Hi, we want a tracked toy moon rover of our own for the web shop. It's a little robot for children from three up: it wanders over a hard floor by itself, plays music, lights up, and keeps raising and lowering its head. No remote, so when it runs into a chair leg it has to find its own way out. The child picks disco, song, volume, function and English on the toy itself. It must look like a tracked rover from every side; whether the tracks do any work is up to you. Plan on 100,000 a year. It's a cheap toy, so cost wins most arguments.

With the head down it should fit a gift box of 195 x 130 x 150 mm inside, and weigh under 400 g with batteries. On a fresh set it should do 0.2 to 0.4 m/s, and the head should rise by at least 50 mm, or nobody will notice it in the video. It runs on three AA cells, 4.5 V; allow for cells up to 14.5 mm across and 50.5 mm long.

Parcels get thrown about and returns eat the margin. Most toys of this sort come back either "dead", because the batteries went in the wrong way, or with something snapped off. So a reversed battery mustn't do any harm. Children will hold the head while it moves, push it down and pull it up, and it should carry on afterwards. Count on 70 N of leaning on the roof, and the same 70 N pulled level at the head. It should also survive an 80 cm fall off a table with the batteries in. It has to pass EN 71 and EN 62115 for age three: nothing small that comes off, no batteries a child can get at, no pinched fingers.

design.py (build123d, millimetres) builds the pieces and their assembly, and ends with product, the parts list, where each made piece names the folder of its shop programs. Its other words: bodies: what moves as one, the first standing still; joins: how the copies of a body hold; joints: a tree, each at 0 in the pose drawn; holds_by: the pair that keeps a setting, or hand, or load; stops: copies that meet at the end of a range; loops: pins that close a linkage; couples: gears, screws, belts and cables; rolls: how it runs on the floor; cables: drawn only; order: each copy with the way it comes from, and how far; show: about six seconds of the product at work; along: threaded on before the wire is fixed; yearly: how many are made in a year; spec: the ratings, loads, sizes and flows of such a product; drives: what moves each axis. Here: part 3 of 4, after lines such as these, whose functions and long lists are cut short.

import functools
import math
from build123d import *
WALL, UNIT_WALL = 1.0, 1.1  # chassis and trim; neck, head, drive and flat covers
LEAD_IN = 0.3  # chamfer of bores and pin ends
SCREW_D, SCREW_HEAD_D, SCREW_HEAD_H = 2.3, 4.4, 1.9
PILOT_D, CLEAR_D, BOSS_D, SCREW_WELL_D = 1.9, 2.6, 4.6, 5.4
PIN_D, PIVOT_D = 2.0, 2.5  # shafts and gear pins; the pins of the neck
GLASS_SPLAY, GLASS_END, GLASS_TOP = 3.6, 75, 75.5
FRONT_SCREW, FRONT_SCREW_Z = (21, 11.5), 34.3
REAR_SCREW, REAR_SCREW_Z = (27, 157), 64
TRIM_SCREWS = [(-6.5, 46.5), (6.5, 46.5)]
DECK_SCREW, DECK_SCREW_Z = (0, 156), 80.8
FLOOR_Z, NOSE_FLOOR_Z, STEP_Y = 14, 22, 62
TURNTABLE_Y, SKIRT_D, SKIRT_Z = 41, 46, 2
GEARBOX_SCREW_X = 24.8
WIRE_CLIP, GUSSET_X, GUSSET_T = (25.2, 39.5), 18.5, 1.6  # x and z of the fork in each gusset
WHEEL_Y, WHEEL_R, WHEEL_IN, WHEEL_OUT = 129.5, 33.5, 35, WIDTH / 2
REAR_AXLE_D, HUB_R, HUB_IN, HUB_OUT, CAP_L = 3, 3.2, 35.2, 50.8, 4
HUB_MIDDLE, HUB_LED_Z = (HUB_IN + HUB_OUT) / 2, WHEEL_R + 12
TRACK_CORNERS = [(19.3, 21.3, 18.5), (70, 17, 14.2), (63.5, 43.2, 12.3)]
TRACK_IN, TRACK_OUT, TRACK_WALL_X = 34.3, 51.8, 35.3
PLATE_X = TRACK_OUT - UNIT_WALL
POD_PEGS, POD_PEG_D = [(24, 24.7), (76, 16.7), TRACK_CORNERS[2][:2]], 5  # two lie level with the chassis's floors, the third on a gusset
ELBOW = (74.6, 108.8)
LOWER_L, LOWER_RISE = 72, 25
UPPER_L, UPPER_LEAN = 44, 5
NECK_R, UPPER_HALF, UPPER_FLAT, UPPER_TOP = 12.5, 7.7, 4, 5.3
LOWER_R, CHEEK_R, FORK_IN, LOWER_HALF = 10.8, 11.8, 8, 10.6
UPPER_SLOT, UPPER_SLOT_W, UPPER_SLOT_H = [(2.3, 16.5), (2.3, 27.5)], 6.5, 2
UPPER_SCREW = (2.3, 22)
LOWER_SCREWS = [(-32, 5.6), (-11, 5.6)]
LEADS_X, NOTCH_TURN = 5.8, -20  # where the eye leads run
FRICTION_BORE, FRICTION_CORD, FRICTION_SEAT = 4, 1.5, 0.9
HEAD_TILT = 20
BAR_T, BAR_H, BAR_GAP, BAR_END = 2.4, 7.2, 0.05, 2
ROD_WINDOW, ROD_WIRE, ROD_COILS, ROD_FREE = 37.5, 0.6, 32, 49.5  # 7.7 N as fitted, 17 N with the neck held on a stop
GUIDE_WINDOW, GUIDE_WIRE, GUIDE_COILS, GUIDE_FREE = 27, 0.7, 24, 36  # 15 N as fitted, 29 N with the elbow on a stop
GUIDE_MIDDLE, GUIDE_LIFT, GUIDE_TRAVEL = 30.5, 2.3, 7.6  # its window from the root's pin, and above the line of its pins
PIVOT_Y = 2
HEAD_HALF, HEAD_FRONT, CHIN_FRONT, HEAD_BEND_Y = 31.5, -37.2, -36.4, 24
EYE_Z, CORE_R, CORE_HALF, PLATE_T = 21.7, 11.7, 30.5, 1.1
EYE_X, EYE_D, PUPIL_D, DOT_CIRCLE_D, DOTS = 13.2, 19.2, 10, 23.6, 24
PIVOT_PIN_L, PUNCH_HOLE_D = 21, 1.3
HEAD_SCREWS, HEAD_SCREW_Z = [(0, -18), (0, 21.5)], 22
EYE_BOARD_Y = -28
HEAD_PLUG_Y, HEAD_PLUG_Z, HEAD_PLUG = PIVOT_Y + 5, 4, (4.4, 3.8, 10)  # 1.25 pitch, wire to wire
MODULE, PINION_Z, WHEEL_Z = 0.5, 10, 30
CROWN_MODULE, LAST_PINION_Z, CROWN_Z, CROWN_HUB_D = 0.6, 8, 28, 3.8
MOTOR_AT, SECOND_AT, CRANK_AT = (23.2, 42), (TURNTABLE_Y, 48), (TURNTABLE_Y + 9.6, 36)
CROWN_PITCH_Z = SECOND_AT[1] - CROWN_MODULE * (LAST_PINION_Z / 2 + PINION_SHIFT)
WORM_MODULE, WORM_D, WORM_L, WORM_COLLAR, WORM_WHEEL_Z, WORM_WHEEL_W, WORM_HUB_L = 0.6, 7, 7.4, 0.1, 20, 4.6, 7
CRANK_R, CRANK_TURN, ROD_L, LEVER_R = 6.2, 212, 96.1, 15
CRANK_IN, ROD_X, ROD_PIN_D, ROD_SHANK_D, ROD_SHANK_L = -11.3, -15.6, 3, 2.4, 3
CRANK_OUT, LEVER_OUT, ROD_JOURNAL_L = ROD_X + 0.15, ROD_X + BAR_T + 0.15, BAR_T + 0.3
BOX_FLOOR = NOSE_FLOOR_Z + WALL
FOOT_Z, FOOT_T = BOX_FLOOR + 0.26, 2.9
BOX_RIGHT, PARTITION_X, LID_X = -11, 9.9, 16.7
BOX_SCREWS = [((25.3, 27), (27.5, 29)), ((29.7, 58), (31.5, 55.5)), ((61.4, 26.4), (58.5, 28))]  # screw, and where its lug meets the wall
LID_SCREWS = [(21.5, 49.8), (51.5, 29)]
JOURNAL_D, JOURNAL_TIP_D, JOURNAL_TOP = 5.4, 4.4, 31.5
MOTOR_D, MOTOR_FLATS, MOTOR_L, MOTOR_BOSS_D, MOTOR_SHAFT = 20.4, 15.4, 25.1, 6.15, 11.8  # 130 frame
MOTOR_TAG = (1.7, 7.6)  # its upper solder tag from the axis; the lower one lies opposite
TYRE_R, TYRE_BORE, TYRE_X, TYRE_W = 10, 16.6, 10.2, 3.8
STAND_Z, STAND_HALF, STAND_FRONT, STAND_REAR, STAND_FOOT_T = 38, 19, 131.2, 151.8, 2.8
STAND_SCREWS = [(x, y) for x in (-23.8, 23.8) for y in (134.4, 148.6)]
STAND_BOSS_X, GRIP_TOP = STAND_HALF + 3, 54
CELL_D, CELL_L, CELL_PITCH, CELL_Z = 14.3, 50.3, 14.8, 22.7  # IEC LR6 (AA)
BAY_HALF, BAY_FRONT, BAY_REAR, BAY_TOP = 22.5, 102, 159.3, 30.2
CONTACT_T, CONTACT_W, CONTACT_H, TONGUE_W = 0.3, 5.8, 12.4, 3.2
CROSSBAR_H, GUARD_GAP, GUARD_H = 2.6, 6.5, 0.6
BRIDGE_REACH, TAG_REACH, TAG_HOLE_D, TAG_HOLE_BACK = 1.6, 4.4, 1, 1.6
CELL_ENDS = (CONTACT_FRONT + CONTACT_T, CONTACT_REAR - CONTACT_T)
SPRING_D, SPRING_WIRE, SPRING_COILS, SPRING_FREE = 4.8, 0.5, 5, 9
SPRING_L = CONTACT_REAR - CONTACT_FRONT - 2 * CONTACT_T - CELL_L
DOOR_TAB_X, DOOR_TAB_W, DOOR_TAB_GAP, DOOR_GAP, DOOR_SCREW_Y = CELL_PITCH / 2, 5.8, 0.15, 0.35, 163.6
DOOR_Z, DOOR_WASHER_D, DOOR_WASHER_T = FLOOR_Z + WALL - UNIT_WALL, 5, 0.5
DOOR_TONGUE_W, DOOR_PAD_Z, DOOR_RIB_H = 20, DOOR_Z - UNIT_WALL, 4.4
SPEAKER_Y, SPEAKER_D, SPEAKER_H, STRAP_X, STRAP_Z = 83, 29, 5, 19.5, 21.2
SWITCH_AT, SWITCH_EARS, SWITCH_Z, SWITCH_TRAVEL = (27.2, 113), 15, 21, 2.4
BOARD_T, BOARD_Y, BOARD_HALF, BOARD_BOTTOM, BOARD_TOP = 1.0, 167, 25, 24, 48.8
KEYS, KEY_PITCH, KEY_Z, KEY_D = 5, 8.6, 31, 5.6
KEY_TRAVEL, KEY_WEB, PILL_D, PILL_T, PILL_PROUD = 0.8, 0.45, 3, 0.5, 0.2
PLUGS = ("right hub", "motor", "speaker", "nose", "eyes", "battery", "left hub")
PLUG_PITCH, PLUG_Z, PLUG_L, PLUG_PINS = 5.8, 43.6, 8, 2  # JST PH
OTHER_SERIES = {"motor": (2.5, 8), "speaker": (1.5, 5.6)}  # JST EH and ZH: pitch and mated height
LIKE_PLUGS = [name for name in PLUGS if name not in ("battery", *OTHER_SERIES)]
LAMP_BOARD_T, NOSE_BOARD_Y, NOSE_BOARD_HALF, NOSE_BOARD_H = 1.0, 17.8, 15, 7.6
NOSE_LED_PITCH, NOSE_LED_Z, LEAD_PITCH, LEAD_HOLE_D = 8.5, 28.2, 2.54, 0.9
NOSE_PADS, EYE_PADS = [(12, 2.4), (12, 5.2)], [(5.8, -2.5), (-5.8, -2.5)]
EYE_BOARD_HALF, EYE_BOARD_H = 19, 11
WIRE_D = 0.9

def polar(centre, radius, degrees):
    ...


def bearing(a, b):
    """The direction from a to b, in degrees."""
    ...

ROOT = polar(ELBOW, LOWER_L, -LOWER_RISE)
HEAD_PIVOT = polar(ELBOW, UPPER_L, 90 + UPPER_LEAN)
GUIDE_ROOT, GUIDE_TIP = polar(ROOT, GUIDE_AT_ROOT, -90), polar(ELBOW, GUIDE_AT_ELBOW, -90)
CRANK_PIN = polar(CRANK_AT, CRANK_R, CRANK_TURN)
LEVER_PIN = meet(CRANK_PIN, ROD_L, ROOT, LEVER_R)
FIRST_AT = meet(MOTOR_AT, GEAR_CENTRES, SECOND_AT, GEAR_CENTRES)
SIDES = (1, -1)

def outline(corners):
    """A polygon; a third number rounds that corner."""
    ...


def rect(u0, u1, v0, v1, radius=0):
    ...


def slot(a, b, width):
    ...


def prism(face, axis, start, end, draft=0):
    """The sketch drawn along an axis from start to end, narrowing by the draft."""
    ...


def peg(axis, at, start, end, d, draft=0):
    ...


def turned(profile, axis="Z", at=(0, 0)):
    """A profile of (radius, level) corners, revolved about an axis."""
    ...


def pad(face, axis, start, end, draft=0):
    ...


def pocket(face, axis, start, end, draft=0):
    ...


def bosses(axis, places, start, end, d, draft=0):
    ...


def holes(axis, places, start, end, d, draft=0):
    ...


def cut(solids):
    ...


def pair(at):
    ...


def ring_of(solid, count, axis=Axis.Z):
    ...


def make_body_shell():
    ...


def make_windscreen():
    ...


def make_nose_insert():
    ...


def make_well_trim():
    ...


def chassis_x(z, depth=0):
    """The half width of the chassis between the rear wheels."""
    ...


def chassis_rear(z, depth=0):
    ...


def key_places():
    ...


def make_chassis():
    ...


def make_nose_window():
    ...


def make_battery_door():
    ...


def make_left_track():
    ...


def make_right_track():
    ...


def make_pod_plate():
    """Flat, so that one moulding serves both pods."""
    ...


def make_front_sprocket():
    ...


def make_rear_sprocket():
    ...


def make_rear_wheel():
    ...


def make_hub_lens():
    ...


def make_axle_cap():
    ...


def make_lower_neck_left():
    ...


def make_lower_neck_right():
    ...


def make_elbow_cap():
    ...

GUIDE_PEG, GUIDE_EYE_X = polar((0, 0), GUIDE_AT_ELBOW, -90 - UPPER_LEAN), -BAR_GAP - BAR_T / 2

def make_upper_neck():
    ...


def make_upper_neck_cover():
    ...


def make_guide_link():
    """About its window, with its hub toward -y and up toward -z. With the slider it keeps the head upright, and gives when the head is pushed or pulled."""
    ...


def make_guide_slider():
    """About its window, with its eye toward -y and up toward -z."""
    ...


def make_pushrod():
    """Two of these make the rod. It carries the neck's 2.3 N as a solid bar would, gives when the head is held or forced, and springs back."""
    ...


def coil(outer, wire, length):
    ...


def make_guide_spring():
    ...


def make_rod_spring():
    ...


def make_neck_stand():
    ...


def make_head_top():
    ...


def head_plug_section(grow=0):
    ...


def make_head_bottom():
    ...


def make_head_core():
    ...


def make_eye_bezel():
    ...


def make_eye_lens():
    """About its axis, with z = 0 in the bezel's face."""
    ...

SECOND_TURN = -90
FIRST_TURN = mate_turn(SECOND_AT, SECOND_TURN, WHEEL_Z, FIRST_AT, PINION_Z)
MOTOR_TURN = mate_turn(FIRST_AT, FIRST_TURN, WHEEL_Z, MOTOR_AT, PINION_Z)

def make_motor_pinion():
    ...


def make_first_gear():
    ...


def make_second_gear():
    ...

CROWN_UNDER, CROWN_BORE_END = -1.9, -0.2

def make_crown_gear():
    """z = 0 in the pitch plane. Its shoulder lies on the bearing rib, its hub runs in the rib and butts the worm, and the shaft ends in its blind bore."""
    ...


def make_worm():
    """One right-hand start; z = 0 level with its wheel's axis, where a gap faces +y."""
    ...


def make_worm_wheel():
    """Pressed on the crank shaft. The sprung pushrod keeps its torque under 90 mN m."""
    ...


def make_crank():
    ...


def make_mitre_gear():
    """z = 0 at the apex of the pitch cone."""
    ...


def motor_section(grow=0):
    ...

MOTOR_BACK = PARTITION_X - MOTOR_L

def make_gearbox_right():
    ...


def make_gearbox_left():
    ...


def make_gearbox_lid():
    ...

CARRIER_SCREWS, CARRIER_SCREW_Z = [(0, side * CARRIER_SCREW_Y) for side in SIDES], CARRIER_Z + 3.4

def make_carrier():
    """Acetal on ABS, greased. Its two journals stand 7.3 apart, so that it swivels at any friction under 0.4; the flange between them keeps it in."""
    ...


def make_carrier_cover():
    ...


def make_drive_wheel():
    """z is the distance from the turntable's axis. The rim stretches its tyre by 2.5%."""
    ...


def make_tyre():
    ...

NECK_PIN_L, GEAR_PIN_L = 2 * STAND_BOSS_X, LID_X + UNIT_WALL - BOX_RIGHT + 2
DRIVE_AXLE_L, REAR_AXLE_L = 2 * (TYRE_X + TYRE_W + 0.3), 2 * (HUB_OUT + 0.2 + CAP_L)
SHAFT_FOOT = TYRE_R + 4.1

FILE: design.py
SHAFT_L, CRANK_SHAFT_L = CROWN_PITCH_Z + CROWN_BORE_END - SHAFT_FOOT, PARTITION_X - CRANK_OUT


def pin_profile(d, length):
    return [(0, 0), (d / 2 - LEAD_IN, 0), (d / 2, LEAD_IN), (d / 2, length - LEAD_IN), (d / 2 - LEAD_IN, length), (0, length)]


def pin(d, length):
    with BuildPart() as part:
        add(turned(pin_profile(d, length)))
    return part.part


def headed_profile(head_d, *steps):
    """A pin whose head lies under z = 0; steps: (diameter, length) from the head on."""
    corners, z = [(0, -0.9), (head_d / 2 - 0.3, -0.9), (head_d / 2, -0.6), (head_d / 2, 0)], 0
    for d, length in steps:
        corners += [(d / 2, z), (d / 2, z + length)]
        z += length
    return [*corners[:-1], (d / 2, z - LEAD_IN), (d / 2 - LEAD_IN, z), (0, z)]


NECK_PIN_PROFILE, GUIDE_PIN_PROFILE = (headed_profile(d + 1.4, (d, NECK_PIN_L)) for d in (PIVOT_D, PIN_D))
ROD_PIN_PROFILE = headed_profile(4.6, (ROD_PIN_D, ROD_JOURNAL_L), (ROD_SHANK_D, ROD_SHANK_L))


def make_neck_pin():
    with BuildPart() as part:
        add(turned(NECK_PIN_PROFILE))
    return part.part


def make_guide_pin():
    with BuildPart() as part:
        add(turned(GUIDE_PIN_PROFILE))
    return part.part


def make_pivot_pin():
    return pin(PIVOT_D, PIVOT_PIN_L)


def make_gear_pin():
    return pin(PIN_D, GEAR_PIN_L)


def make_drive_axle():
    return pin(PIN_D, DRIVE_AXLE_L)


def make_upright_shaft():
    return pin(PIN_D, SHAFT_L)


def make_crank_shaft():
    return pin(PIN_D, CRANK_SHAFT_L)


def make_rear_axle():
    return pin(REAR_AXLE_D, REAR_AXLE_L)


def make_rod_pin():
    """Its shoulder stops the press, and leaves the pushrod 0.3 of end play."""
    with BuildPart() as part:
        add(turned(ROD_PIN_PROFILE))
    return part.part


# ---- Electrics that the maker makes
BEND_FROM = BAY_TOP + WALL - CONTACT_T + 0.02 - CELL_Z
BEND_L = 1.5 * CONTACT_T * math.pi / 2


def cell_places(cells):
    return [(k - (cells - 1) / 2) * CELL_PITCH for k in range(cells)]


def contact_outline(cells, tongue_top, tip_radius=0.5):
    """A leg for each cell, with a tongue that passes the bay's roof, and a crossbar under the guard ribs; the origin is level with the cells."""
    top, foot = BAY_TOP - CELL_Z, -CONTACT_H / 2
    edge = [(CONTACT_W, foot + CROSSBAR_H, 0.5), (CONTACT_W, top, 0.5), (TONGUE_W, top, 0), (TONGUE_W, tongue_top, tip_radius)]
    legs = [(x + side * width / 2, v, r) for x in reversed(cell_places(cells)) for side in SIDES for width, v, r in edge[::side]]
    return [(legs[-1][0], foot, 1), (legs[0][0], foot, 1), *legs[1:-1]]


def bent_contact(cells, reach):
    """Its tongues are bent over the roof after fitting; z points out of the bay."""
    t, centre = CONTACT_T, (BEND_FROM, 2 * CONTACT_T)
    with BuildSketch() as bend:
        with Locations(centre):
            Circle(2 * t)
            Circle(t, mode=Mode.SUBTRACT)
            Rectangle(2 * t, 2 * t, align=(Align.MIN, Align.MAX), mode=Mode.INTERSECT)
    with BuildPart() as contact:
        pad(outline(contact_outline(cells, BEND_FROM, 0)), "Z", 0, t)
        for x in cell_places(cells):
            left, right = x - TONGUE_W / 2, x + TONGUE_W / 2
            pad(bend.face(), "X", left, right)
            pad(outline([(left, 2 * t), (right, 2 * t), (right, 2 * t + reach, 0.5), (left, 2 * t + reach, 0.5)]), "Y", BEND_FROM + t, BEND_FROM + 2 * t)
    return contact.part


def make_bridge_contact():
    return bent_contact(2, BRIDGE_REACH)


TAG_HOLE_OUT = 2 * CONTACT_T + TAG_REACH - TAG_HOLE_BACK


def make_tag_contact():
    with BuildPart() as contact:
        add(bent_contact(1, TAG_REACH))
        holes("Y", [(0, TAG_HOLE_OUT)], BEND_FROM, BEND_FROM + 1, TAG_HOLE_D)
    return contact.part


def make_contact_cover():
    """Cemented over a bridge's tongues, which the fuse does not guard; placed like the bridge."""
    roof, half = BAY_TOP + WALL - CELL_Z, (CELL_PITCH + TONGUE_W) / 2 + 0.2
    plan = lambda grow, back=0: rect(-half - grow, half + grow, -0.3 - grow - back, 2 * CONTACT_T + BRIDGE_REACH + 0.2 + grow, 0.2 + grow)
    with BuildPart() as cover:
        pad(plan(UNIT_WALL, 0.8), "Y", roof, roof + 0.5 + UNIT_WALL)
        pocket(plan(0), "Y", roof, roof + 0.5)
    return cover.part


def make_cell_spring():
    return coil(SPRING_D, SPRING_WIRE, SPRING_L)


def make_speaker_strap():
    """Its ring stands 0.3 lower than the speaker's back, so that the strap springs onto it."""
    with BuildPart() as strap:
        pad(slot(*pair((STRAP_X, 0)), 7), "Z", 0, WALL)
        add(peg("Z", (0, 0), 0, FLOOR_Z + WALL + SPEAKER_H - STRAP_Z - 0.3, 6.4) - peg("Z", (0, 0), 0, -2, 4.4))
        holes("Z", pair((STRAP_X, 0)), 0, WALL, CLEAR_D)
    return strap.part


def make_keypad():
    """Five keys on folding webs, each moulded onto a carbon pill: disco, song, volume, function and English. z = 0 lies on the board."""
    gap, r, half = chassis_rear(KEY_Z, WALL) - BOARD_Y - BOARD_T, KEY_D / 2, BOARD_HALF - 2.4
    keys, web, pill = [(x, 0) for x, _ in key_places()], KEY_WEB * math.sqrt(2), PILL_D / 2
    with BuildPart() as keypad:
        pad(rect(-half, half, -5.6, 5.6, 1), "Z", 0, 0.9)
        for side in SIDES:
            pad(rect(-half + 1, half - 1, side * 5 - 0.6, side * 5 + 0.6), "Z", 0.9, gap + 0.35)
        add([turned([(0, 0.9), (r + 1.4, 0.9), (r, 2.3), (r - 0.1, gap + 3.2, 1), (0, gap + 3.2)], "Z", at) for at in keys])
        under = [(r + 1, 0), (r + 1, 1.3 - web), (r + 0.4 - web, 1.9), (pill + 0.55, 1.9), (pill + 0.45, KEY_TRAVEL + PILL_PROUD), (pill, KEY_TRAVEL + PILL_PROUD), (pill, KEY_TRAVEL + PILL_T), (0, KEY_TRAVEL + PILL_T)]
        cut([turned([(0, 0), *under], "Z", at) for at in keys])
        pocket(rect(-half, half, -0.5, 0.5), "Z", 0, 0.25)  # lets the air out
    return keypad.part


def make_carbon_pill():
    with BuildPart() as pill:
        bosses("Z", [(0, 0)], KEY_TRAVEL, KEY_TRAVEL + PILL_T, PILL_D)
    return pill.part


def plug_x(name):
    return (PLUGS.index(name) - (len(PLUGS) - 1) / 2) * PLUG_PITCH


def plug_size(name):
    return OTHER_SERIES.get(name, (PLUG_PINS, PLUG_L))


def plug_pins(name):
    """The heights of a plug's pins over its middle, plus first. The battery's has three ways, and the motor's and the speaker's have pitches of their own, so that they fit no other header."""
    pitch, _ = plug_size(name)
    return (pitch, 0, -pitch) if name == "battery" else (pitch / 2, -pitch / 2)


def lead_holes(lamps):
    return [(x + side * LEAD_PITCH / 2, y) for x, y in lamps for side in SIDES]


NOSE_LAMPS = [(k * NOSE_LED_PITCH, NOSE_LED_Z - BOX_FLOOR) for k in (-1, 0, 1)]


def make_main_board():
    """The origin is the middle of its lower edge."""
    with BuildPart() as board:
        pad(rect(-BOARD_HALF, BOARD_HALF, 0, BOARD_TOP - BOARD_BOTTOM), "Z", 0, BOARD_T)
        for name in PLUGS:
            holes("Z", [(plug_x(name), PLUG_Z - BOARD_BOTTOM + up) for up in plug_pins(name)], 0, BOARD_T, 1 if name == "motor" else 0.75)
    return board.part


def make_nose_board():
    with BuildPart() as board:
        pad(rect(-NOSE_BOARD_HALF, NOSE_BOARD_HALF, 0, NOSE_BOARD_H), "Z", 0, LAMP_BOARD_T)
        holes("Z", lead_holes(NOSE_LAMPS) + NOSE_PADS, 0, LAMP_BOARD_T, LEAD_HOLE_D)
    return board.part


def make_eye_board():
    with BuildPart() as board:
        pad(rect(-EYE_BOARD_HALF, EYE_BOARD_HALF, -EYE_BOARD_H / 2, EYE_BOARD_H / 2), "Z", 0, LAMP_BOARD_T)
        holes("Z", lead_holes(pair((EYE_X, 0))) + EYE_PADS, 0, LAMP_BOARD_T, LEAD_HOLE_D)
        holes("Z", [(0, 0)], 0, LAMP_BOARD_T, CLEAR_D)
    return board.part


# ---- Bought parts
def motor_terminals():
    return [(MOTOR_AT[0] + side * MOTOR_TAG[0], MOTOR_AT[1] + side * MOTOR_TAG[1]) for side in SIDES]


def make_motor():
    """The can, with its face at x = 0."""
    with BuildPart() as can:
        pad(motor_section(), "X", 0, -MOTOR_L)
        bosses("X", [(0, 0)], 1.6, -MOTOR_L - 2.1, MOTOR_BOSS_D)
        add(ring_of(prism(Pos(*MOTOR_TAG) * rect(-1, 1, -0.2, 0.2), "X", -MOTOR_L, -MOTOR_L - 3), 2, Axis.X))
        holes("X", [(0, 0)], 1.6, -MOTOR_L - 1, PIN_D + 0.05)
        holes("X", [(0, 0)], -3, 6 - MOTOR_L, 13)
    return can.part


def make_motor_rotor():
    with BuildPart() as rotor:
        bosses("X", [(0, 0)], MOTOR_SHAFT, -MOTOR_L - 0.9, PIN_D)
        bosses("X", [(0, 0)], -3.1, 6.1 - MOTOR_L, 12.4)
    return rotor.part


def screw(length, head_d=SCREW_HEAD_D):
    """A pan-head tapping screw; a wider head is a pressed-on washer."""
    with BuildPart() as part:
        add(turned([(0, -length), (0.25, -length), (SCREW_D / 2, 1.84 - length), (SCREW_D / 2, 0), (SCREW_HEAD_D / 2, 0), (SCREW_HEAD_D / 2, 1.1), (1.45, SCREW_HEAD_H), (0, SCREW_HEAD_H)]))
        bosses("Z", [(0, 0)], 0, 0.6, head_d)
        cut(ring_of(prism(rect(-1.2, 1.2, -0.28, 0.28), "Z", SCREW_HEAD_H, 0.9), 4)[:2])
    return part.part


def make_screw():
    return screw(6)


def make_long_screw():
    return screw(8)


def make_washer_screw():
    return screw(6, 7)


def make_door_washer():
    with BuildPart() as washer:
        bosses("Z", [(0, 0)], 0, DOOR_WASHER_T, DOOR_WASHER_D)
        holes("Z", [(0, 0)], 0, DOOR_WASHER_T, SCREW_D)
    return washer.part


def led(d, height, leads):
    with BuildPart() as lamp:
        add(turned([(0, 0), (d / 2 + 0.4, 0), (d / 2 + 0.4, 1), (d / 2, 1), (d / 2, height, d / 2 - 0.1), (0, height)]))
        bosses("Z", lead_holes([(0, 0)]), 0, -leads, 0.5)
    return lamp.part


def make_small_led():
    return led(3, 5.2, LAMP_BOARD_T + 1.2)


def make_hub_led():
    return led(5, 8.6, 3)


def make_cell():
    with BuildPart() as cell:
        add(turned([(0, 0), (CELL_D / 2 - 0.4, 0), (CELL_D / 2, 0.5), (CELL_D / 2, 48.6), (CELL_D / 2 - 0.4, 49.1), (2.55, 49.1), (2.55, CELL_L), (0, CELL_L)]))
    return cell.part


SPEAKER_TAGS = [(-8.5, 8), (-5, 10.6)]


def make_speaker():
    r = SPEAKER_D / 2
    with BuildPart() as speaker:
        add(turned([(0, 1), (r - 1.5, 0.7), (r - 1.5, 0), (r, 0), (r, 2.2), (7.5, 2.8), (7.5, SPEAKER_H), (0, SPEAKER_H)]))
        bosses("Z", SPEAKER_TAGS, 2, 3, 2.4)
    return speaker.part

def make_switch():
    """The case, with its face at z = 0 and the slider toward -z."""
    with BuildPart() as case:
        pad(rect(-2.8, 2.8, -9.8, 9.8, 1), "Z", 0, 0.5)
        pad(rect(-2.8, 2.8, -5.1, 5.1), "Z", 0, 5.5)
        add([prism(rect(-0.8, 0.8, y - 0.2, y + 0.2), "Z", 5.5, 8.5) for y in (-3, 0, 3)])
        holes("Z", [(0, side * SWITCH_EARS / 2) for side in SIDES], 0, 0.5, 2.5)
        pocket(rect(-2.1, 2.1, -3.3 - SWITCH_TRAVEL / 2, 3.3 + SWITCH_TRAVEL / 2), "Z", 0.5, 3.5)
        pocket(rect(-1.6, 1.6, -1.6 - SWITCH_TRAVEL / 2, 1.6 + SWITCH_TRAVEL / 2), "Z", 0, 0.5)
    return case.part


def make_switch_slider():
    with BuildPart() as slider:
        pad(rect(-2.05, 2.05, -3.3, 3.3), "Z", 0.55, 3.45)
        pad(rect(-1.5, 1.5, -1.5, 1.5), "Z", 0.55, FLOOR_Z - 2 - SWITCH_Z)
    return slider.part


def keyed_plug(name, header_h=6, end=1.95, keyed=2.8, plain=1.7):
    """A keyed header with its plug in it; its ends and its two sides lie so far from the pins."""
    pins, (_, mated_h) = plug_pins(name), plug_size(name)
    half = pins[0] + end
    with BuildPart() as plug:
        pad(rect(-keyed, plain, -half, half), "Z", 0, header_h)
        pad(rect(-keyed, plain, 0.05 - half, half - 0.05), "Z", header_h, mated_h)
        pocket(rect(-keyed, 0.5 - keyed, -0.7, 0.7), "Z", 2, mated_h)
        bosses("Z", [(0, up) for up in pins], 0, -BOARD_T - 1.4, 0.5)
    return plug.part


def make_plug():
    return keyed_plug(LIKE_PLUGS[0])


def make_motor_plug():
    return keyed_plug("motor", end=2.5, keyed=2.2, plain=1.6)


def make_speaker_plug():
    return keyed_plug("speaker", header_h=4.5, end=1.5, keyed=2.2, plain=1.3)


def make_battery_plug():
    return keyed_plug("battery")


def make_head_plug():
    """The eye board's receptacle, with the plug of the neck's leads in it from below."""
    foot, top = HEAD_PLUG_Z, HEAD_PLUG_Z + HEAD_PLUG[2]
    with BuildPart() as plug:
        pad(head_plug_section(), "Z", foot + 2, top)
        pad(head_plug_section(-0.3), "Z", foot, foot + 2)
    return plug.part


def make_fuse():
    """Its leads are bent into feet: one lies on its terminal, the other takes the plus lead."""
    with BuildPart() as fuse:
        bosses("Y", [(0, 7)], -1.3, 1.3, 7.4)
        bosses("Z", pair((2.5, 0)), 0, 6, 0.45)
        bosses("Y", pair((2.5, 0)), -0.4, 3.6, 0.5)
    return fuse.part


def make_capacitor():
    with BuildPart() as capacitor:
        bosses("X", [(0, 0)], 0.5, -1.5, 4.5)
        bosses("Z", [(0, 0)], -8.2, 8.2, 0.5)
    return capacitor.part


def make_friction_ring():
    with BuildPart() as ring:
        Torus((FRICTION_BORE + FRICTION_CORD) / 2, FRICTION_CORD / 2)
    return ring.part


# ---- Places
def about_x(at, turn=0, x=0):
    return Location((x, *at), (turn, 0, 0))


def along_x(side, at, x):
    """A piece's z points to that side."""
    return Location((x, *at), (0, side * 90, 0))


def along_y(way, x, y, z):
    return Location((x, y, z), (-way * 90, 0, 0))


def from_below(at, z):
    return Location((*at, z), (180, 0, 0))


LOWER = about_x(ROOT, -LOWER_RISE)
UPPER = about_x(ELBOW, UPPER_LEAN)
HEAD = about_x(HEAD_PIVOT, UPPER_LEAN) * Pos(0, -PIVOT_Y, 0)
GUIDE = about_x(GUIDE_ROOT, bearing(GUIDE_ROOT, GUIDE_TIP)) * Pos(0, GUIDE_MIDDLE, -GUIDE_LIFT)
ROD = about_x(CRANK_PIN, bearing(CRANK_PIN, LEVER_PIN), ROD_X) * Pos(0, ROD_L / 2, 0)
TABLE = Pos(0, TURNTABLE_Y, 0)
REAR_AXLE, DRIVE_AXLE = (WHEEL_Y, WHEEL_R), (TURNTABLE_Y, TYRE_R)
TAG_Z = CELL_Z + BEND_FROM + 2 * CONTACT_T
FUSE_AT = (CELL_PITCH + 3.5, CELL_ENDS[0] - 2 * CONTACT_T - TAG_REACH + 0.6, TAG_Z + 0.25)
MOTOR_FUSE = Pos(MOTOR_BACK - 5.1, MOTOR_AT[0], motor_terminals()[0][1] + 0.6) * Rot(0, 0, 180) * Rot(90, 0, 0)
BRIDGES = (-CELL_PITCH / 2, CELL_PITCH / 2)


def at_bay_end(end, x):
    """A contact's place at the bay's front (0) or rear (1)."""
    return Pos(x, CELL_ENDS[end], CELL_Z) * Rot(0, 0, 180 * end) * Rot(90, 0, 0)


if __name__ == "__main__":
    pod_plate, front_sprocket, rear_sprocket = make_pod_plate(), make_front_sprocket(), make_rear_sprocket()
    rear_wheel, hub_lens, axle_cap, elbow_cap, eye_lens = make_rear_wheel(), make_hub_lens(), make_axle_cap(), make_elbow_cap(), make_eye_lens()
    mitre_gear, drive_wheel, tyre = make_mitre_gear(), make_drive_wheel(), make_tyre()
    pushrod, pivot_pin, gear_pin, rod_pin, friction_ring = make_pushrod(), make_pivot_pin(), make_gear_pin(), make_rod_pin(), make_friction_ring()
    bridge_contact, tag_contact, cell_spring, cell = make_bridge_contact(), make_tag_contact(), make_cell_spring(), make_cell()
    contact_cover, carbon_pill, fuse = make_contact_cover(), make_carbon_pill(), make_fuse()
    small_led, hub_led, plug, short_screw, long_screw = make_small_led(), make_hub_led(), make_plug(), make_screw(), make_long_screw()
    assembly = Compound(children=[
        Location() * make_chassis(),  # Chassis-1
        Location() * make_body_shell(),  # Body shell-1
        Location() * make_windscreen(),  # Windscreen-1
        Location() * make_well_trim(),  # Well trim-1
        Location() * make_nose_insert(),  # Nose insert-1
        Location() * make_nose_window(),  # Nose window-1
        Location() * make_battery_door(),  # Battery door-1
        Location() * make_left_track(),  # Left track-1
        Location() * make_right_track(),  # Right track-1
        *[Pos(x, 0, 0) * pod_plate for x in (PLATE_X, -PLATE_X - UNIT_WALL)],  # Pod plate
        *[along_x(side, TRACK_CORNERS[0][:2], side * TRACK_OUT) * front_sprocket for side in SIDES],  # Front sprocket
        *[along_x(side, TRACK_CORNERS[1][:2], side * TRACK_OUT) * rear_sprocket for side in SIDES],  # Rear sprocket
        along_x(1, REAR_AXLE, -REAR_AXLE_L / 2) * make_rear_axle(),  # Rear axle-1
        *[along_x(side, REAR_AXLE, 0) * rear_wheel for side in SIDES],  # Rear wheel
        *[along_x(side, REAR_AXLE, 0) * hub_lens for side in SIDES],  # Hub lens
        *[along_x(side, REAR_AXLE, side * (HUB_OUT + 0.2)) * axle_cap for side in SIDES],  # Axle cap
        Location() * make_neck_stand(),  # Neck stand-1
        along_x(-1, ROOT, STAND_BOSS_X) * make_neck_pin(),  # Neck pin-1
        along_x(-1, GUIDE_ROOT, STAND_BOSS_X) * make_guide_pin(),  # Guide pin-1
        LOWER * make_lower_neck_left(),  # Lower neck left-1
        LOWER * make_lower_neck_right(),  # Lower neck right-1
        *[along_x(side, ELBOW, side * LOWER_HALF) * elbow_cap for side in SIDES],  # Elbow cap
        UPPER * make_upper_neck(),  # Upper neck-1
        UPPER * make_upper_neck_cover(),  # Upper neck cover-1
        *[along_x(1, at, -PIVOT_PIN_L / 2) * pivot_pin for at in (ELBOW, HEAD_PIVOT)],  # Pivot pin
        *[along_x(side, HEAD_PIVOT, side * (UPPER_HALF - FRICTION_SEAT + FRICTION_CORD / 2)) * friction_ring for side in SIDES],  # Friction ring
        GUIDE * make_guide_link(),  # Guide link-1
        GUIDE * Rot(0, 0, 180) * make_guide_slider(),  # Guide slider-1
        GUIDE * along_y(1, 0, -GUIDE_WINDOW / 2, 0) * make_guide_spring(),  # Guide spring-1
        *[ROD * turn * pushrod for turn in (Rot(0, 180, 0), Rot(180, 0, 0))],  # Pushrod
        ROD * along_y(1, 0, -ROD_WINDOW / 2, 0) * make_rod_spring(),  # Rod spring-1
        *[along_x(1, at, seat - ROD_JOURNAL_L) * rod_pin for at, seat in ((CRANK_PIN, CRANK_OUT), (LEVER_PIN, LEVER_OUT))],  # Rod pin
        HEAD * make_head_top(),  # Head top-1
        HEAD * make_head_bottom(),  # Head bottom-1
        HEAD * make_head_core(),  # Head core-1
        HEAD * make_head_plug(),  # Head plug-1
        HEAD * make_eye_bezel(),  # Eye bezel-1
        *[HEAD * along_y(-1, side * EYE_X, HEAD_FRONT, EYE_Z) * eye_lens for side in SIDES],  # Eye lens
        HEAD * along_y(-1, 0, EYE_BOARD_Y + LAMP_BOARD_T, EYE_Z) * make_eye_board(),  # Eye board-1
        *[HEAD * along_y(-1, side * EYE_X, EYE_BOARD_Y, EYE_Z) * small_led for side in SIDES],  # Eye LED
        Location() * make_gearbox_right(),  # Gearbox right-1
        Location() * make_gearbox_left(),  # Gearbox left-1
        Location() * make_gearbox_lid(),  # Gearbox lid-1
        about_x(MOTOR_AT, 0, PARTITION_X) * make_motor(),  # Motor-1
        about_x(MOTOR_AT, 0, PARTITION_X) * make_motor_rotor(),  # Motor rotor-1
        about_x(MOTOR_AT, bearing((0, 0), MOTOR_TAG) - 90, MOTOR_BACK - 3.25) * make_capacitor(),  # Capacitor-1
        MOTOR_FUSE * fuse,  # Motor fuse-1
        about_x(MOTOR_AT, MOTOR_TURN) * make_motor_pinion(),  # Motor pinion-1
        about_x(FIRST_AT, FIRST_TURN) * make_first_gear(),  # First gear-1
        about_x(SECOND_AT, SECOND_TURN) * make_second_gear(),  # Second gear-1
        *[along_x(1, at, BOX_RIGHT - 2) * gear_pin for at in (FIRST_AT, SECOND_AT)],  # Gear pin
        TABLE * Pos(0, 0, SHAFT_FOOT) * make_upright_shaft(),  # Upright shaft-1
        TABLE * Pos(0, 0, CROWN_PITCH_Z) * make_crown_gear(),  # Crown gear-1
        TABLE * Pos(0, 0, CRANK_AT[1]) * make_worm(),  # Worm-1
        along_x(1, CRANK_AT, CRANK_OUT) * make_crank_shaft(),  # Crank shaft-1
        about_x(CRANK_AT) * make_worm_wheel(),  # Worm wheel-1
        about_x(CRANK_AT, CRANK_TURN) * make_crank(),  # Crank-1
        TABLE * make_carrier(),  # Carrier-1
        TABLE * make_carrier_cover(),  # Carrier cover-1
        TABLE * Pos(0, 0, TYRE_R) * mitre_gear,  # Mitre gear-1
        along_x(-1, DRIVE_AXLE, 0) * mitre_gear,  # Mitre gear-2
        along_x(1, DRIVE_AXLE, -DRIVE_AXLE_L / 2) * make_drive_axle(),  # Drive axle-1
        *[along_x(side, DRIVE_AXLE, 0) * drive_wheel for side in SIDES],  # Drive wheel
        *[along_x(side, DRIVE_AXLE, side * TYRE_X) * tyre for side in SIDES],  # Tyre
        *[at_bay_end(end, x) * bridge_contact for end, x in enumerate(BRIDGES)],  # Bridge contact
        *[at_bay_end(end, x) * contact_cover for end, x in enumerate(BRIDGES)],  # Contact cover
        *[at_bay_end(end, x) * tag_contact for end, x in enumerate((CELL_PITCH, -CELL_PITCH))],  # Tag contact
        *[along_y(way, k * CELL_PITCH, CELL_ENDS[way < 0], CELL_Z) * cell_spring for k, way in ((1, -1), (0, 1), (-1, -1))],  # Cell spring
        *[along_y(way, k * CELL_PITCH, CELL_ENDS[way < 0] + way * SPRING_L, CELL_Z) * cell for k, way in ((1, -1), (0, 1), (-1, -1))],  # Cell
        Pos(*FUSE_AT) * fuse,  # Fuse-1
        Pos(*SWITCH_AT, SWITCH_Z) * make_switch(),  # Switch-1
        Pos(SWITCH_AT[0], SWITCH_AT[1] + SWITCH_TRAVEL / 2, SWITCH_Z) * make_switch_slider(),  # Switch slider-1
        Pos(0, SPEAKER_Y, FLOOR_Z + WALL) * make_speaker(),  # Speaker-1
        Pos(0, SPEAKER_Y, STRAP_Z) * make_speaker_strap(),  # Speaker strap-1
        along_y(-1, 0, BOARD_Y + BOARD_T, BOARD_BOTTOM) * make_main_board(),  # Main board-1
        along_y(1, 0, BOARD_Y + BOARD_T, KEY_Z) * make_keypad(),  # Keypad-1
        *[along_y(1, x, BOARD_Y + BOARD_T, z) * carbon_pill for x, z in key_places()],  # Carbon pill
        *[along_y(-1, plug_x(name), BOARD_Y, PLUG_Z) * plug for name in LIKE_PLUGS],  # Plug
        along_y(-1, plug_x("motor"), BOARD_Y, PLUG_Z) * make_motor_plug(),  # Motor plug-1
        along_y(-1, plug_x("speaker"), BOARD_Y, PLUG_Z) * make_speaker_plug(),  # Speaker plug-1
        along_y(-1, plug_x("battery"), BOARD_Y, PLUG_Z) * make_battery_plug(),  # Battery plug-1
        along_y(-1, 0, NOSE_BOARD_Y + LAMP_BOARD_T, BOX_FLOOR) * make_nose_board(),  # Nose board-1
        *[along_y(-1, x, NOSE_BOARD_Y, NOSE_LED_Z) * small_led for x, _ in NOSE_LAMPS],  # Nose LED
        *[along_x(side, (WHEEL_Y, HUB_LED_Z), side * (chassis_x(HUB_LED_Z - 3, WALL) - 1)) * hub_led for side in SIDES],  # Hub LED
        *[from_below(at, z - WALL) * long_screw for place, z in ((FRONT_SCREW, FRONT_SCREW_Z), (REAR_SCREW, REAR_SCREW_Z)) for at in pair(place)],  # Shell screw
        *[along_x(-1, at, -2.4) * long_screw for at, _ in BOX_SCREWS],  # Gearbox screw
        *[along_x(1, at, LID_X + UNIT_WALL) * short_screw for at in LID_SCREWS],  # Lid screw
        *[Pos(*at, 2 * BOX_FLOOR + FOOT_T - FOOT_Z) * long_screw for at in pair((GEARBOX_SCREW_X, TURNTABLE_Y))],  # Foot screw
        *[TABLE * from_below(at, CARRIER_SCREW_Z - UNIT_WALL) * short_screw for at in CARRIER_SCREWS],  # Carrier screw
        *[Pos(*at, STAND_Z + STAND_FOOT_T) * long_screw for at in STAND_SCREWS],  # Stand screw
        *[LOWER * along_x(-1, at, -2) * long_screw for at in LOWER_SCREWS],  # Lower neck screw
        UPPER * along_x(-1, UPPER_SCREW, UPPER_SLOT_H - UPPER_HALF) * short_screw,  # Upper neck screw-1
        *[HEAD * from_below(at, HEAD_SCREW_Z - UNIT_WALL) * short_screw for at in HEAD_SCREWS],  # Head screw
        HEAD * along_y(1, 0, EYE_BOARD_Y + LAMP_BOARD_T, EYE_Z) * short_screw,  # Eye screw-1
        *[along_x(side, at, side * (TRACK_WALL_X + WALL)) * short_screw for side in SIDES for at in POD_PEGS],  # Pod screw
        *[from_below(at, GLASS_TOP - WALL) * short_screw for at in TRIM_SCREWS],  # Trim screw
        from_below(DECK_SCREW, DECK_SCREW_Z) * make_washer_screw(),  # Deck screw-1
        *[Pos(*at, STRAP_Z + WALL) * short_screw for at in pair((STRAP_X, SPEAKER_Y))],  # Strap screw
        *[Pos(SWITCH_AT[0], SWITCH_AT[1] + side * SWITCH_EARS / 2, SWITCH_Z + 0.5) * short_screw for side in SIDES],  # Switch screw
        from_below((0, DOOR_SCREW_Y), DOOR_PAD_Z) * long_screw,  # Door screw-1
        Pos(0, DOOR_SCREW_Y, FLOOR_Z + WALL) * make_door_washer(),  # Door washer-1
    ])


# ---- The product
BLUE, GREY, BLACK, DARK, WHITE = "#a5d3f0 plastic", "#9a9da0 plastic", "#1c1c1e plastic", "#3c3c3e plastic", "white plastic"
ACETAL, PIN_STEEL = "acetal (POM)", "cold-heading steel C10C"
AXLE_STEEL = "hard-drawn steel C10C"  # yields at 500 MPa or more
X, Y, Z = [1, 0, 0], [0, 1, 0], [0, 0, 1]


def made(material, finish, *names, **more):
    return {name: {"folder": name.lower().replace(" ", "_"), "material": material, "finish": finish, **more} for name in names}


def bought(what, *names, **more):
    return {name: {"bought": what, **more} for name in names}


def copies(name, count):
    return [f"{name}-{k + 1}" for k in range(count)]


def hinge(name, on, moves, at, **more):
    return {"name": name, "type": "hinge", "on": on, "moves": moves, "at": [0, *at], "axis": X, **more}


def put(names, way=None, travel=30, **more):
    step = {"put": [names] if isinstance(names, str) else names, **more}
    return {**step, "from": way, "travel": travel} if way else step


def minus(way):
    return [-v for v in way]


def at_place(place, x, y, z):
    return list((place * Pos(x, y, z)).position)


def wire(colour, *points):
    """A lead through (x, y, z) on the frame, or (body, (x, y, z))."""
    points = [p if isinstance(p[0], str) else ("frame", p) for p in points]
    runs = [(Vector(b) - Vector(a)).normalized() for (_, a), (_, b) in zip(points, points[1:])]
    ways = [runs[0], *[before + after for before, after in zip(runs, runs[1:])], runs[-1]]
    return {"d": WIRE_D, "finish": f"{colour} plastic", "through": [[body, list(at), list(way)] for (body, at), way in zip(points, ways)]}


def from_plug(name, pole, straight=3):
    """The start of a lead; pole is 1 for plus and -1 for minus."""
    x, y, z = plug_x(name), BOARD_Y - plug_size(name)[1], PLUG_Z + pole * plug_pins(name)[0]
    return [(x, y, z), (x, y - straight, z)]


def neck_lead(pole):
    """From the main board through the stand's grip, a loop for the neck's swing, and both links to the head's plug."""
    x, grip, notch = LEADS_X + pole * WIRE_D / 2, STAND_REAR - 1.5, lambda r: polar((0, 0), r, NOTCH_TURN)
    loop = [(grip + 0.6, 46 + pole), (grip, GRIP_TOP - 3), (grip + 0.3, GRIP_TOP + 1), (156.5, 57.8), (162.5, 59.5), (164.5, 64), (161, 68), (155.5, 67.2)]
    lower = [notch(LOWER_R + 3), notch(LOWER_R), notch(LOWER_R - 3), (2.5, -2.7), (-4, -2), (-20, -1), (28 - LOWER_L, -1)]
    # Slack hangs in front of the upper neck's screw boss; it is drawn out to plug in the head
    slack = [(6, 27.5), (2, 29.3), (-1.8, 27), (-2.6, 23), (-2.6, 19), (-3.6, 16.5), (-6.2, 15.4), (-8.8, 16.5), (-9.8, 19), (-9.8, 27), (-6.5, 33), (1, 35.5), (4.5, 39.5)]
    return [*from_plug("eyes", pole, 3), *[(x, y, z) for y, z in loop], *[("lower neck", at_place(LOWER, x, y, z)) for y, z in lower],
            ("lower neck", at_place(LOWER, x - 3.9, 17.5 - LOWER_L, 0.5)),
            *[("upper neck", at_place(UPPER, x - 4.2, y, z)) for y, z in ((9.5, 6), (6.5, 13), (7.5, 23), *slack)],
            *[("head", at_place(HEAD, pole * 0.6, HEAD_PLUG_Y, z)) for z in (HEAD_PLUG_Z - 3, HEAD_PLUG_Z)]]


def eye_lead(pole):
    (x, z), top = EYE_PADS[pole < 0], HEAD_PLUG_Z + HEAD_PLUG[2]
    points = ((pole * 0.6, HEAD_PLUG_Y, top), (pole * 0.9, HEAD_PLUG_Y - 0.5, top + 3), (x, -8, EYE_Z + z), (x, -22, EYE_Z + z), (x, EYE_BOARD_Y + LAMP_BOARD_T, EYE_Z + z))
    return [("head", at_place(HEAD, *p)) for p in points]


def hub_lead(side, pole):
    z, tip = HUB_LED_Z + pole * LEAD_PITCH / 2, chassis_x(HUB_LED_Z - 3, WALL) - 4
    return [*from_plug("left hub" if side > 0 else "right hub", pole, 2), (side * 21.3, 153.2, z - 1), (side * 22.8, 146, z), (side * 22.5, WHEEL_Y + 5, z), (side * 25.5, WHEEL_Y + 0.3, z), (side * tip, WHEEL_Y, z)]


def through_clip(side, pole):
    (x, z), y = WIRE_CLIP, POD_PEGS[2][0]
    return [(side * x, y + along, z + pole * 0.5) for along in (3, -3)]


def motor_lead(pole):
    """The plus lead ends on the motor's fuse."""
    (y, z), foot = motor_terminals()[1], at_place(MOTOR_FUSE, 2.5, 3, 0)
    end = [(-23, 42, 46), (foot[0], foot[1] + 11, foot[2] - 0.4), (foot[0], foot[1] + 4, foot[2]), tuple(foot)] if pole > 0 else [(-23, 38, 37.5), (-21, y + 6, z), (MOTOR_BACK - 2.5, y + 1, z)]
    return [*from_plug("motor", pole, 30), (-17, 114, 40 + pole), (-24, 98, 39 + pole), *through_clip(-1, pole), (-24.6, 52, 40 + pole), *end]


def speaker_lead(pole):
    (x, y), top = SPEAKER_TAGS[pole < 0], FLOOR_Z + WALL + 3
    return [*from_plug("speaker", pole, 30), (-5.8, 116, 39 + pole), (-5.8 + pole, 104, 36), (-5.8 - pole, 96.5, 31.5), (x, SPEAKER_Y + y + 0.5, top + 4), (x, SPEAKER_Y + y, top)]


def nose_lead(pole):
    x, z = NOSE_PADS[pole > 0][0], BOX_FLOOR + NOSE_PADS[pole > 0][1]
    return [*from_plug("nose", pole, 30), (0, 116, 40 + pole), (3 + pole, 104, 35.5), (7 + pole, 97, 29.5), (13 + pole, 92, 27), (19 + pole, 87, 31), (23, 80, 38 + pole), *through_clip(1, pole),
            (24.2, 50, 37 + pole), (23.5, 38, z + 4), (21.5, 27.5, z + 1), (17, 24.5, z), (x + 0.8, 22.5, z), (x, NOSE_BOARD_Y + LAMP_BOARD_T, z)]


SWITCH_TOP, MINUS_TAG_Y = SWITCH_Z + 8.5, CELL_ENDS[1] + TAG_HOLE_OUT - 1.2
TURNS = (WHEEL_Z / PINION_Z) ** 2 * CROWN_Z / LAST_PINION_Z  # of the motor for one of the drive axle: 31.5
LIFT = 360 * TURNS * WORM_WHEEL_Z  # degrees of the motor for one dip of the head

gearbox_steps = [
    {"group": "axle", "steps": [put("Drive axle-1"), put("Mitre gear-2", minus(X), 15), put("Drive wheel-1", X, 10), put("Drive wheel-2", minus(X), 10), put("Tyre-1", X, 8), put("Tyre-2", minus(X), 8)]},
    {"group": "shaft", "steps": [put("Upright shaft-1"), put("Mitre gear-1", minus(Z), 8)]},
    # The shaft's foot stands on an anvil while worm and crown are pressed on; the crown pushes the worm ahead until its bore bottoms
    {"group": "turntable", "steps": [put("Carrier-1"), put("@shaft", minus(Z), 45), put("Worm-1", Z, 18), put("Crown gear-1", Z, 8),
                                     put("@axle", minus(Z), 22), put("Carrier cover-1", minus(Z), 10), put(copies("Carrier screw", 2), minus(Z), 14)]},
    {"group": "crank shaft", "steps": [put("Crank shaft-1"), put("Worm wheel-1", X, 16)]},
    {"group": "gearbox", "steps": [put("Gearbox right-1"), put(copies("Gear pin", 2), X, 35), put(["Motor-1", "Motor rotor-1"], X, 42), put("Capacitor-1", minus(X), 6), put("@crank shaft", X, 40), put("@turntable", X, 50),
                                   put("Gearbox left-1", X, 28), put(copies("Gearbox screw", 3), minus(X), 26), put("Second gear-1", X, 16), put("First gear-1", X, 12), put("Motor pinion-1", X, 12),
                                   put("Gearbox lid-1", X, 8), put(copies("Lid screw", 2), X, 10), put("Crank-1", minus(X), 10), put("Motor fuse-1", Z, 16)]},
]
LEAN_UP = at_place(Rot(UPPER_LEAN, 0, 0), 0, 0, 1)
LEAN_BACK = at_place(Rot(UPPER_LEAN, 0, 0), 0, 1, 0)
neck_steps = [
    {"group": "guide", "steps": [put("Guide link-1"), put("Guide spring-1", minus(X), 16), put("Guide slider-1", minus(X), 16)]},
    {"group": "pushrod", "steps": [put("Pushrod-1"), put("Rod spring-1", X, 8), put("Pushrod-2", X, 8)]},
    {"group": "upper neck", "steps": [put("Upper neck-1"), put("@guide", minus(X), 18), put("Upper neck cover-1", minus(X), 10), put("Upper neck screw-1", minus(X), 12),
                                      put("Friction ring-1", X, 6), put("Friction ring-2", minus(X), 6)]},
    {"group": "neck", "steps": [put("Lower neck left-1"), put("@upper neck", minus(X), 24), put("Lower neck right-1", minus(X), 24), put(copies("Lower neck screw", 2), minus(X), 20), put("Pivot pin-1", minus(X), 25),
                                put("Elbow cap-1", X, 6), put("Elbow cap-2", minus(X), 6), put("@pushrod", minus(X), 10), put("Rod pin-2", minus(X), 10),
                                put("Neck stand-1", minus(Z), 50), put(["Neck pin-1", "Guide pin-1"], X, 46)]},
    {"group": "eye lamps", "steps": [put("Eye board-1"), put(copies("Eye LED", 2), minus(LEAN_BACK), 6)]},
    {"group": "eyes", "steps": [put("Eye bezel-1"), put(copies("Eye lens", 2), LEAN_BACK, 14), put("@eye lamps", LEAN_BACK, 12), put("Eye screw-1", LEAN_BACK, 10)]},
    {"group": "barrel", "steps": [put("Head core-1"), put("@eyes", minus(LEAN_BACK), 14)]},
    {"group": "head", "steps": [put("Head bottom-1"), put("Head plug-1", LEAN_UP, 20), put("@barrel", LEAN_UP, 16), put("Head top-1", LEAN_UP, 16), put(copies("Head screw", 2), minus(LEAN_UP), 24)]},
]
small_steps = [
    {"group": "nose lamps", "steps": [put("Nose board-1"), put(copies("Nose LED", 3), minus(Y), 6)]},
    {"group": "main board", "steps": [put("Main board-1"), put([*copies("Plug", len(LIKE_PLUGS)), "Motor plug-1", "Speaker plug-1", "Battery plug-1"], minus(Y), 6)]},
    {"group": "keypad", "steps": [put("Keypad-1"), put(copies("Carbon pill", KEYS), minus(Y), 4)]},
    {"group": "front bridge", "steps": [put("Bridge contact-1"), put("Cell spring-2", Y, 5)]},
    {"group": "rear bridge", "steps": [put("Bridge contact-2"), put("Cell spring-1", minus(Y), 5)]},
    {"group": "minus tag", "steps": [put("Tag contact-2"), put("Cell spring-3", minus(Y), 5)]},
    {"group": "body", "steps": [put("Body shell-1"), put("Well trim-1", Z, 40), put("Windscreen-1", minus(Z), 45), put(copies("Trim screw", 2), minus(Z), 50), put("Deck screw-1", minus(Z), 55),
                                put("Nose insert-1", path=[[0, 6, 0], [0, 0, -20]])]},
]

product = {
    "name": "Toy moon rover with lifting head",
    "yearly": 100000,
    "pieces": {
        **made("ABS", BLUE, "Body shell", "Pod plate", "Upper neck", "Upper neck cover", "Head top", "Head bottom"),
        **made("ABS", GREY, "Well trim", "Nose insert", "Lower neck left", "Lower neck right", "Elbow cap", "Head core", "Eye bezel"),
        **made("ABS", BLACK, "Chassis", "Battery door", "Left track", "Right track", "Rear wheel", "Neck stand", "Windscreen"),
        **made("ABS", BLACK, "Speaker strap", flexible=True),
        **made("ABS", DARK, "Front sprocket", "Rear sprocket", "Gearbox left", "Gearbox right", "Gearbox lid", "Carrier cover", "Contact cover"),
        **made(ACETAL, DARK, "Carrier"),
        **made("PS", "clear", "Hub lens"),
        **made("PS", "clear #1f9cc4", "Eye lens"),
        **made("PS", "clear #46c47e", "Nose window"),
        **made(ACETAL, WHITE, "Motor pinion", "First gear", "Second gear", "Crown gear", "Worm", "Worm wheel", "Crank", "Mitre gear", "Pushrod", "Guide link", "Guide slider", "Axle cap"),
        **made("PP", BLACK, "Drive wheel"),
        **made("TPE", "black rubber", "Tyre"),
        **made("silicone", "grey rubber", "Keypad"),
        **made(PIN_STEEL, "zinc steel", "Neck pin", "Guide pin", "Pivot pin", "Gear pin", "Rod pin", "Upright shaft", "Crank shaft"),
        **made(AXLE_STEEL, "zinc steel", "Drive axle", "Rear axle"),
        **made("steel DC01", "nickel", "Bridge contact", "Tag contact", set=True),
        **made("spring steel", "nickel", "Cell spring"),
        **made("spring steel", "steel", "Rod spring", "Guide spring"),
        **made("FR4", "green plastic", "Main board", "Nose board", "Eye board"),
        **bought("DC motor 130, 4.5 V, 9000 rpm, 1.3 A stall, knurled shaft", "Motor", finish="zinc steel", material="steel", grams=12),
        **bought("DC motor 130, 4.5 V, 9000 rpm, 1.3 A stall, knurled shaft", "Motor rotor", finish="steel", material="steel", grams=5),
        **bought("ceramic capacitor 100 nF 50 V", "Capacitor", finish="brown plastic", grams=0.2),
        **bought("resettable PTC fuse 0.9 A", "Fuse", finish="orange plastic", grams=0.4),
        **bought("resettable PTC fuse 0.4 A, trips at 0.8 A", "Motor fuse", finish="orange plastic", grams=0.4),
        **bought("slide switch with detent, ears 15 apart, 6 V 1.5 A", "Switch", finish="steel", material="steel", grams=0.8),
        **bought("slide switch with detent, ears 15 apart, 6 V 1.5 A", "Switch slider", finish=BLACK, grams=0.1),
        **bought("speaker 29 mm, 8 ohm 0.25 W", "Speaker", finish="green plastic", grams=5),
        **bought("connector JST PH 2-way, header and plug, 2 A", "Plug", finish=WHITE, grams=0.15),
        **bought("connector JST EH 2-way, header and plug, 3 A", "Motor plug", finish=WHITE, grams=0.2),
        **bought("connector JST ZH 2-way, header and plug, 1 A", "Speaker plug", finish=WHITE, grams=0.1),
        **bought("connector JST PH 3-way, header and plug, 2 A", "Battery plug", finish=WHITE, grams=0.2),
        **bought("connector 1.25 mm 2-way, wire to wire, keyed, 1 A", "Head plug", finish=WHITE, grams=0.1),
        **bought("conductive carbon pill 3 x 0.5, under 100 ohm", "Carbon pill", finish="black rubber", material="silicone", grams=0.004),
        **bought("LED 3 mm blue 20 mA", "Eye LED", finish="clear", grams=0.1),
        **bought("LED 3 mm green 20 mA", "Nose LED", finish="clear", grams=0.1),
        **bought("LED 5 mm colour-cycling 20 mA", "Hub LED", finish="clear", grams=0.3),
        **bought("CELL AA", "Cell", grams=23),  # alkaline
        **bought("nylon retaining washer for a 2.3 screw, 5 x 0.5", "Door washer", finish=WHITE, material="PA6", grams=0.01),  # it grips the screw, which so stays in the door
        **bought("ORING 4x1.5", "Friction ring"),
        **bought("TAPPING 2.3x8", "Shell screw", "Gearbox screw", "Lower neck screw", "Foot screw", "Stand screw", "Door screw"),
        **bought("TAPPING 2.3x6", "Lid screw", "Carrier screw", "Upper neck screw", "Head screw", "Eye screw", "Pod screw", "Trim screw", "Strap screw", "Switch screw"),
        **bought("washer-head tapping screw 2.3 x 6", "Deck screw", finish="zinc steel", material="steel", grams=0.4, threads=[{"male": True, "d": SCREW_D, "pitch": -1, "from": [0, 0, 0], "to": [0, 0, -6]}]),
    },
    "bodies": {
        "frame": ["Chassis-1"],
        "rotor": ["Motor rotor-1", "Motor pinion-1"],
        "first gear": ["First gear-1"],
        "second gear": ["Second gear-1"],
        "upright shaft": ["Upright shaft-1", "Crown gear-1", "Worm-1", "Mitre gear-1"],
        "carrier": ["Carrier-1", "Carrier cover-1", *copies("Carrier screw", 2)],
        "drive axle": ["Drive axle-1", "Mitre gear-2", *copies("Drive wheel", 2), *copies("Tyre", 2)],
        "left wheel": ["Rear wheel-1", "Hub lens-1"],
        "right wheel": ["Rear wheel-2", "Hub lens-2"],
        "crank": ["Crank shaft-1", "Worm wheel-1", "Crank-1", "Rod pin-1"],
        # In work, their springs' preload makes pushrod and guide link rigid; their bars slide only when the head is forced
        "pushrod": [*copies("Pushrod", 2), "Rod spring-1"],
        "lower neck": ["Lower neck left-1", "Lower neck right-1", *copies("Lower neck screw", 2), *copies("Elbow cap", 2), "Pivot pin-1", "Rod pin-2"],
        "guide link": ["Guide link-1", "Guide slider-1", "Guide spring-1"],
        "upper neck": ["Upper neck-1", "Upper neck cover-1", "Upper neck screw-1", *copies("Friction ring", 2)],
        "head": ["Head bottom-1", "Head top-1", "Head core-1", "Head plug-1", "Eye bezel-1", *copies("Eye lens", 2), "Eye board-1", *copies("Eye LED", 2), "Eye screw-1", *copies("Head screw", 2), "Pivot pin-2"],
        "slider": ["Switch slider-1"],
    },
    "joins": [
        *[[a, b, "press"] for a, b in (
            ("Motor pinion-1", "Motor rotor-1"), ("Crown gear-1", "Upright shaft-1"), ("Worm-1", "Upright shaft-1"), ("Mitre gear-1", "Upright shaft-1"),
            ("Mitre gear-2", "Drive axle-1"), ("Worm wheel-1", "Crank shaft-1"), ("Crank-1", "Crank shaft-1"), ("Rod pin-1", "Crank-1"), ("Rod pin-2", "Lower neck right-1"),
            ("Pivot pin-1", "Lower neck right-1"), ("Pivot pin-2", "Head bottom-1"), ("Neck pin-1", "Neck stand-1"), ("Guide pin-1", "Neck stand-1"),
            ("Friction ring-1", "Upper neck-1"), ("Friction ring-2", "Upper neck cover-1"))],
        *[[f"{a}-{k}", b.format(k), "press"] for k in (1, 2) for a, b in (
            ("Drive wheel", "Drive axle-1"), ("Tyre", "Drive wheel-{}"), ("Axle cap", "Rear axle-1"), ("Gear pin", "Gearbox right-1"))],
        *[[name, "Chassis-1", "stake"] for kind in ("Bridge contact", "Tag contact") for name in copies(kind, 2)],
        ["Pushrod-2", "Pushrod-1", "snap"], ["Guide slider-1", "Guide link-1", "snap"],
        *[["Keypad-1", name, "overmould"] for name in copies("Carbon pill", KEYS)],
        *[[name, "Chassis-1", "glue"] for name in copies("Contact cover", 2)], ["Head plug-1", "Head bottom-1", "glue"],
        # Small trim is cemented, so that a child can't pull it off
        *[[f"{end} sprocket-{k}", track, "glue"] for end in ("Front", "Rear") for k, track in ((1, "Left track-1"), (2, "Right track-1"))],
        *[[f"{a}-{k}", b.format(k), "glue"] for k in (1, 2) for a, b in (("Hub lens", "Rear wheel-{}"), ("Hub LED", "Chassis-1"))],
        ["Elbow cap-1", "Lower neck left-1", "glue"], ["Elbow cap-2", "Lower neck right-1", "glue"],
        ["Nose insert-1", "Body shell-1", "glue"], ["Nose window-1", "Chassis-1", "glue"],
        ["Cell spring-1", "Bridge contact-2", "solder"], ["Cell spring-2", "Bridge contact-1", "solder"], ["Cell spring-3", "Tag contact-2", "solder"],
        ["Fuse-1", "Tag contact-1", "solder"], ["Capacitor-1", "Motor-1", "solder"], ["Motor fuse-1", "Motor-1", "solder"],
        *[[name, "Main board-1", "solder"] for name in ("Battery plug-1", "Motor plug-1", "Speaker plug-1")],
        *[[name, board, "solder"] for kind, count, board in (("Plug", len(LIKE_PLUGS), "Main board-1"), ("Nose LED", 3, "Nose board-1"), ("Eye LED", 2, "Eye board-1")) for name in copies(kind, count)],
    ],
    # Shafts and journals run in greased moulded holes: the upright shaft and the drive axle in acetal at 286 rpm, the crank in ABS at 14
    "joints": [
        hinge("motor", "frame", "rotor", MOTOR_AT),
        hinge("first gear", "frame", "first gear", FIRST_AT),
        hinge("second gear", "frame", "second gear", SECOND_AT),
        {"name": "upright shaft", "type": "hinge", "on": "frame", "moves": "upright shaft", "at": [0, TURNTABLE_Y, JOURNAL_TOP], "axis": Z},
        {"name": "turntable", "type": "hinge", "on": "frame", "moves": "carrier", "at": [0, TURNTABLE_Y, BOX_FLOOR], "axis": Z},
        hinge("drive axle", "carrier", "drive axle", DRIVE_AXLE),
        hinge("left wheel", "frame", "left wheel", REAR_AXLE),
        hinge("right wheel", "frame", "right wheel", REAR_AXLE),
        hinge("crank", "frame", "crank", CRANK_AT),
        hinge("pushrod", "crank", "pushrod", CRANK_PIN),
        hinge("neck root", "frame", "lower neck", ROOT),
        hinge("guide link", "frame", "guide link", GUIDE_ROOT),
        hinge("elbow", "lower neck", "upper neck", ELBOW),
        hinge("head tilt", "upper neck", "head", HEAD_PIVOT, range=[-HEAD_TILT, HEAD_TILT], holds_by=["Friction ring-1", "Head bottom-1"]),
        {"name": "power", "type": "slide", "on": "frame", "moves": "slider", "at": [*SWITCH_AT, SWITCH_Z], "axis": Y, "range": [-SWITCH_TRAVEL, 0], "holds_by": ["Switch slider-1", "Switch-1"]},
    ],
    "stops": [{"joint": "head tilt", "at": way * HEAD_TILT, "between": ["Head bottom-1", "Upper neck-1"]} for way in SIDES],

    "loops": [
        {"between": ["pushrod", "lower neck"], "at": [ROD_X + BAR_T / 2, *LEVER_PIN], "axis": X},
        {"between": ["guide link", "upper neck"], "at": [GUIDE_EYE_X, *GUIDE_TIP], "axis": X},
    ],
    "couples": [
        {"follows": "first gear", "drive": "motor", "ratio": -PINION_Z / WHEEL_Z, "between": ["First gear-1", "Motor pinion-1"]},
        {"follows": "second gear", "drive": "first gear", "ratio": -PINION_Z / WHEEL_Z, "between": ["Second gear-1", "First gear-1"]},
        {"follows": "upright shaft", "drive": "second gear", "ratio": LAST_PINION_Z / CROWN_Z, "between": ["Crown gear-1", "Second gear-1"]},
        # The mitre pair is a differential: the axle turns by the upright shaft's angle less the turntable's
        {"follows": "drive axle", "drive": "upright shaft", "ratio": 1, "between": ["Mitre gear-2", "Mitre gear-1"]},
        {"follows": "crank", "drive": "upright shaft", "ratio": 1 / WORM_WHEEL_Z, "between": ["Worm wheel-1", "Worm-1"]},
    ],
    "rolls": {"along": minus(Y), "wheels": [["drive axle", "Tyre-1"], ["left wheel", "Rear wheel-1"], ["right wheel", "Rear wheel-2"]], "driven_by": "drive axle"},
    "drives": [{"joint": "motor", "by": ["Motor-1", "Motor rotor-1"], "rated": 0.001, "peak": 0.004, "speed": 54000}],
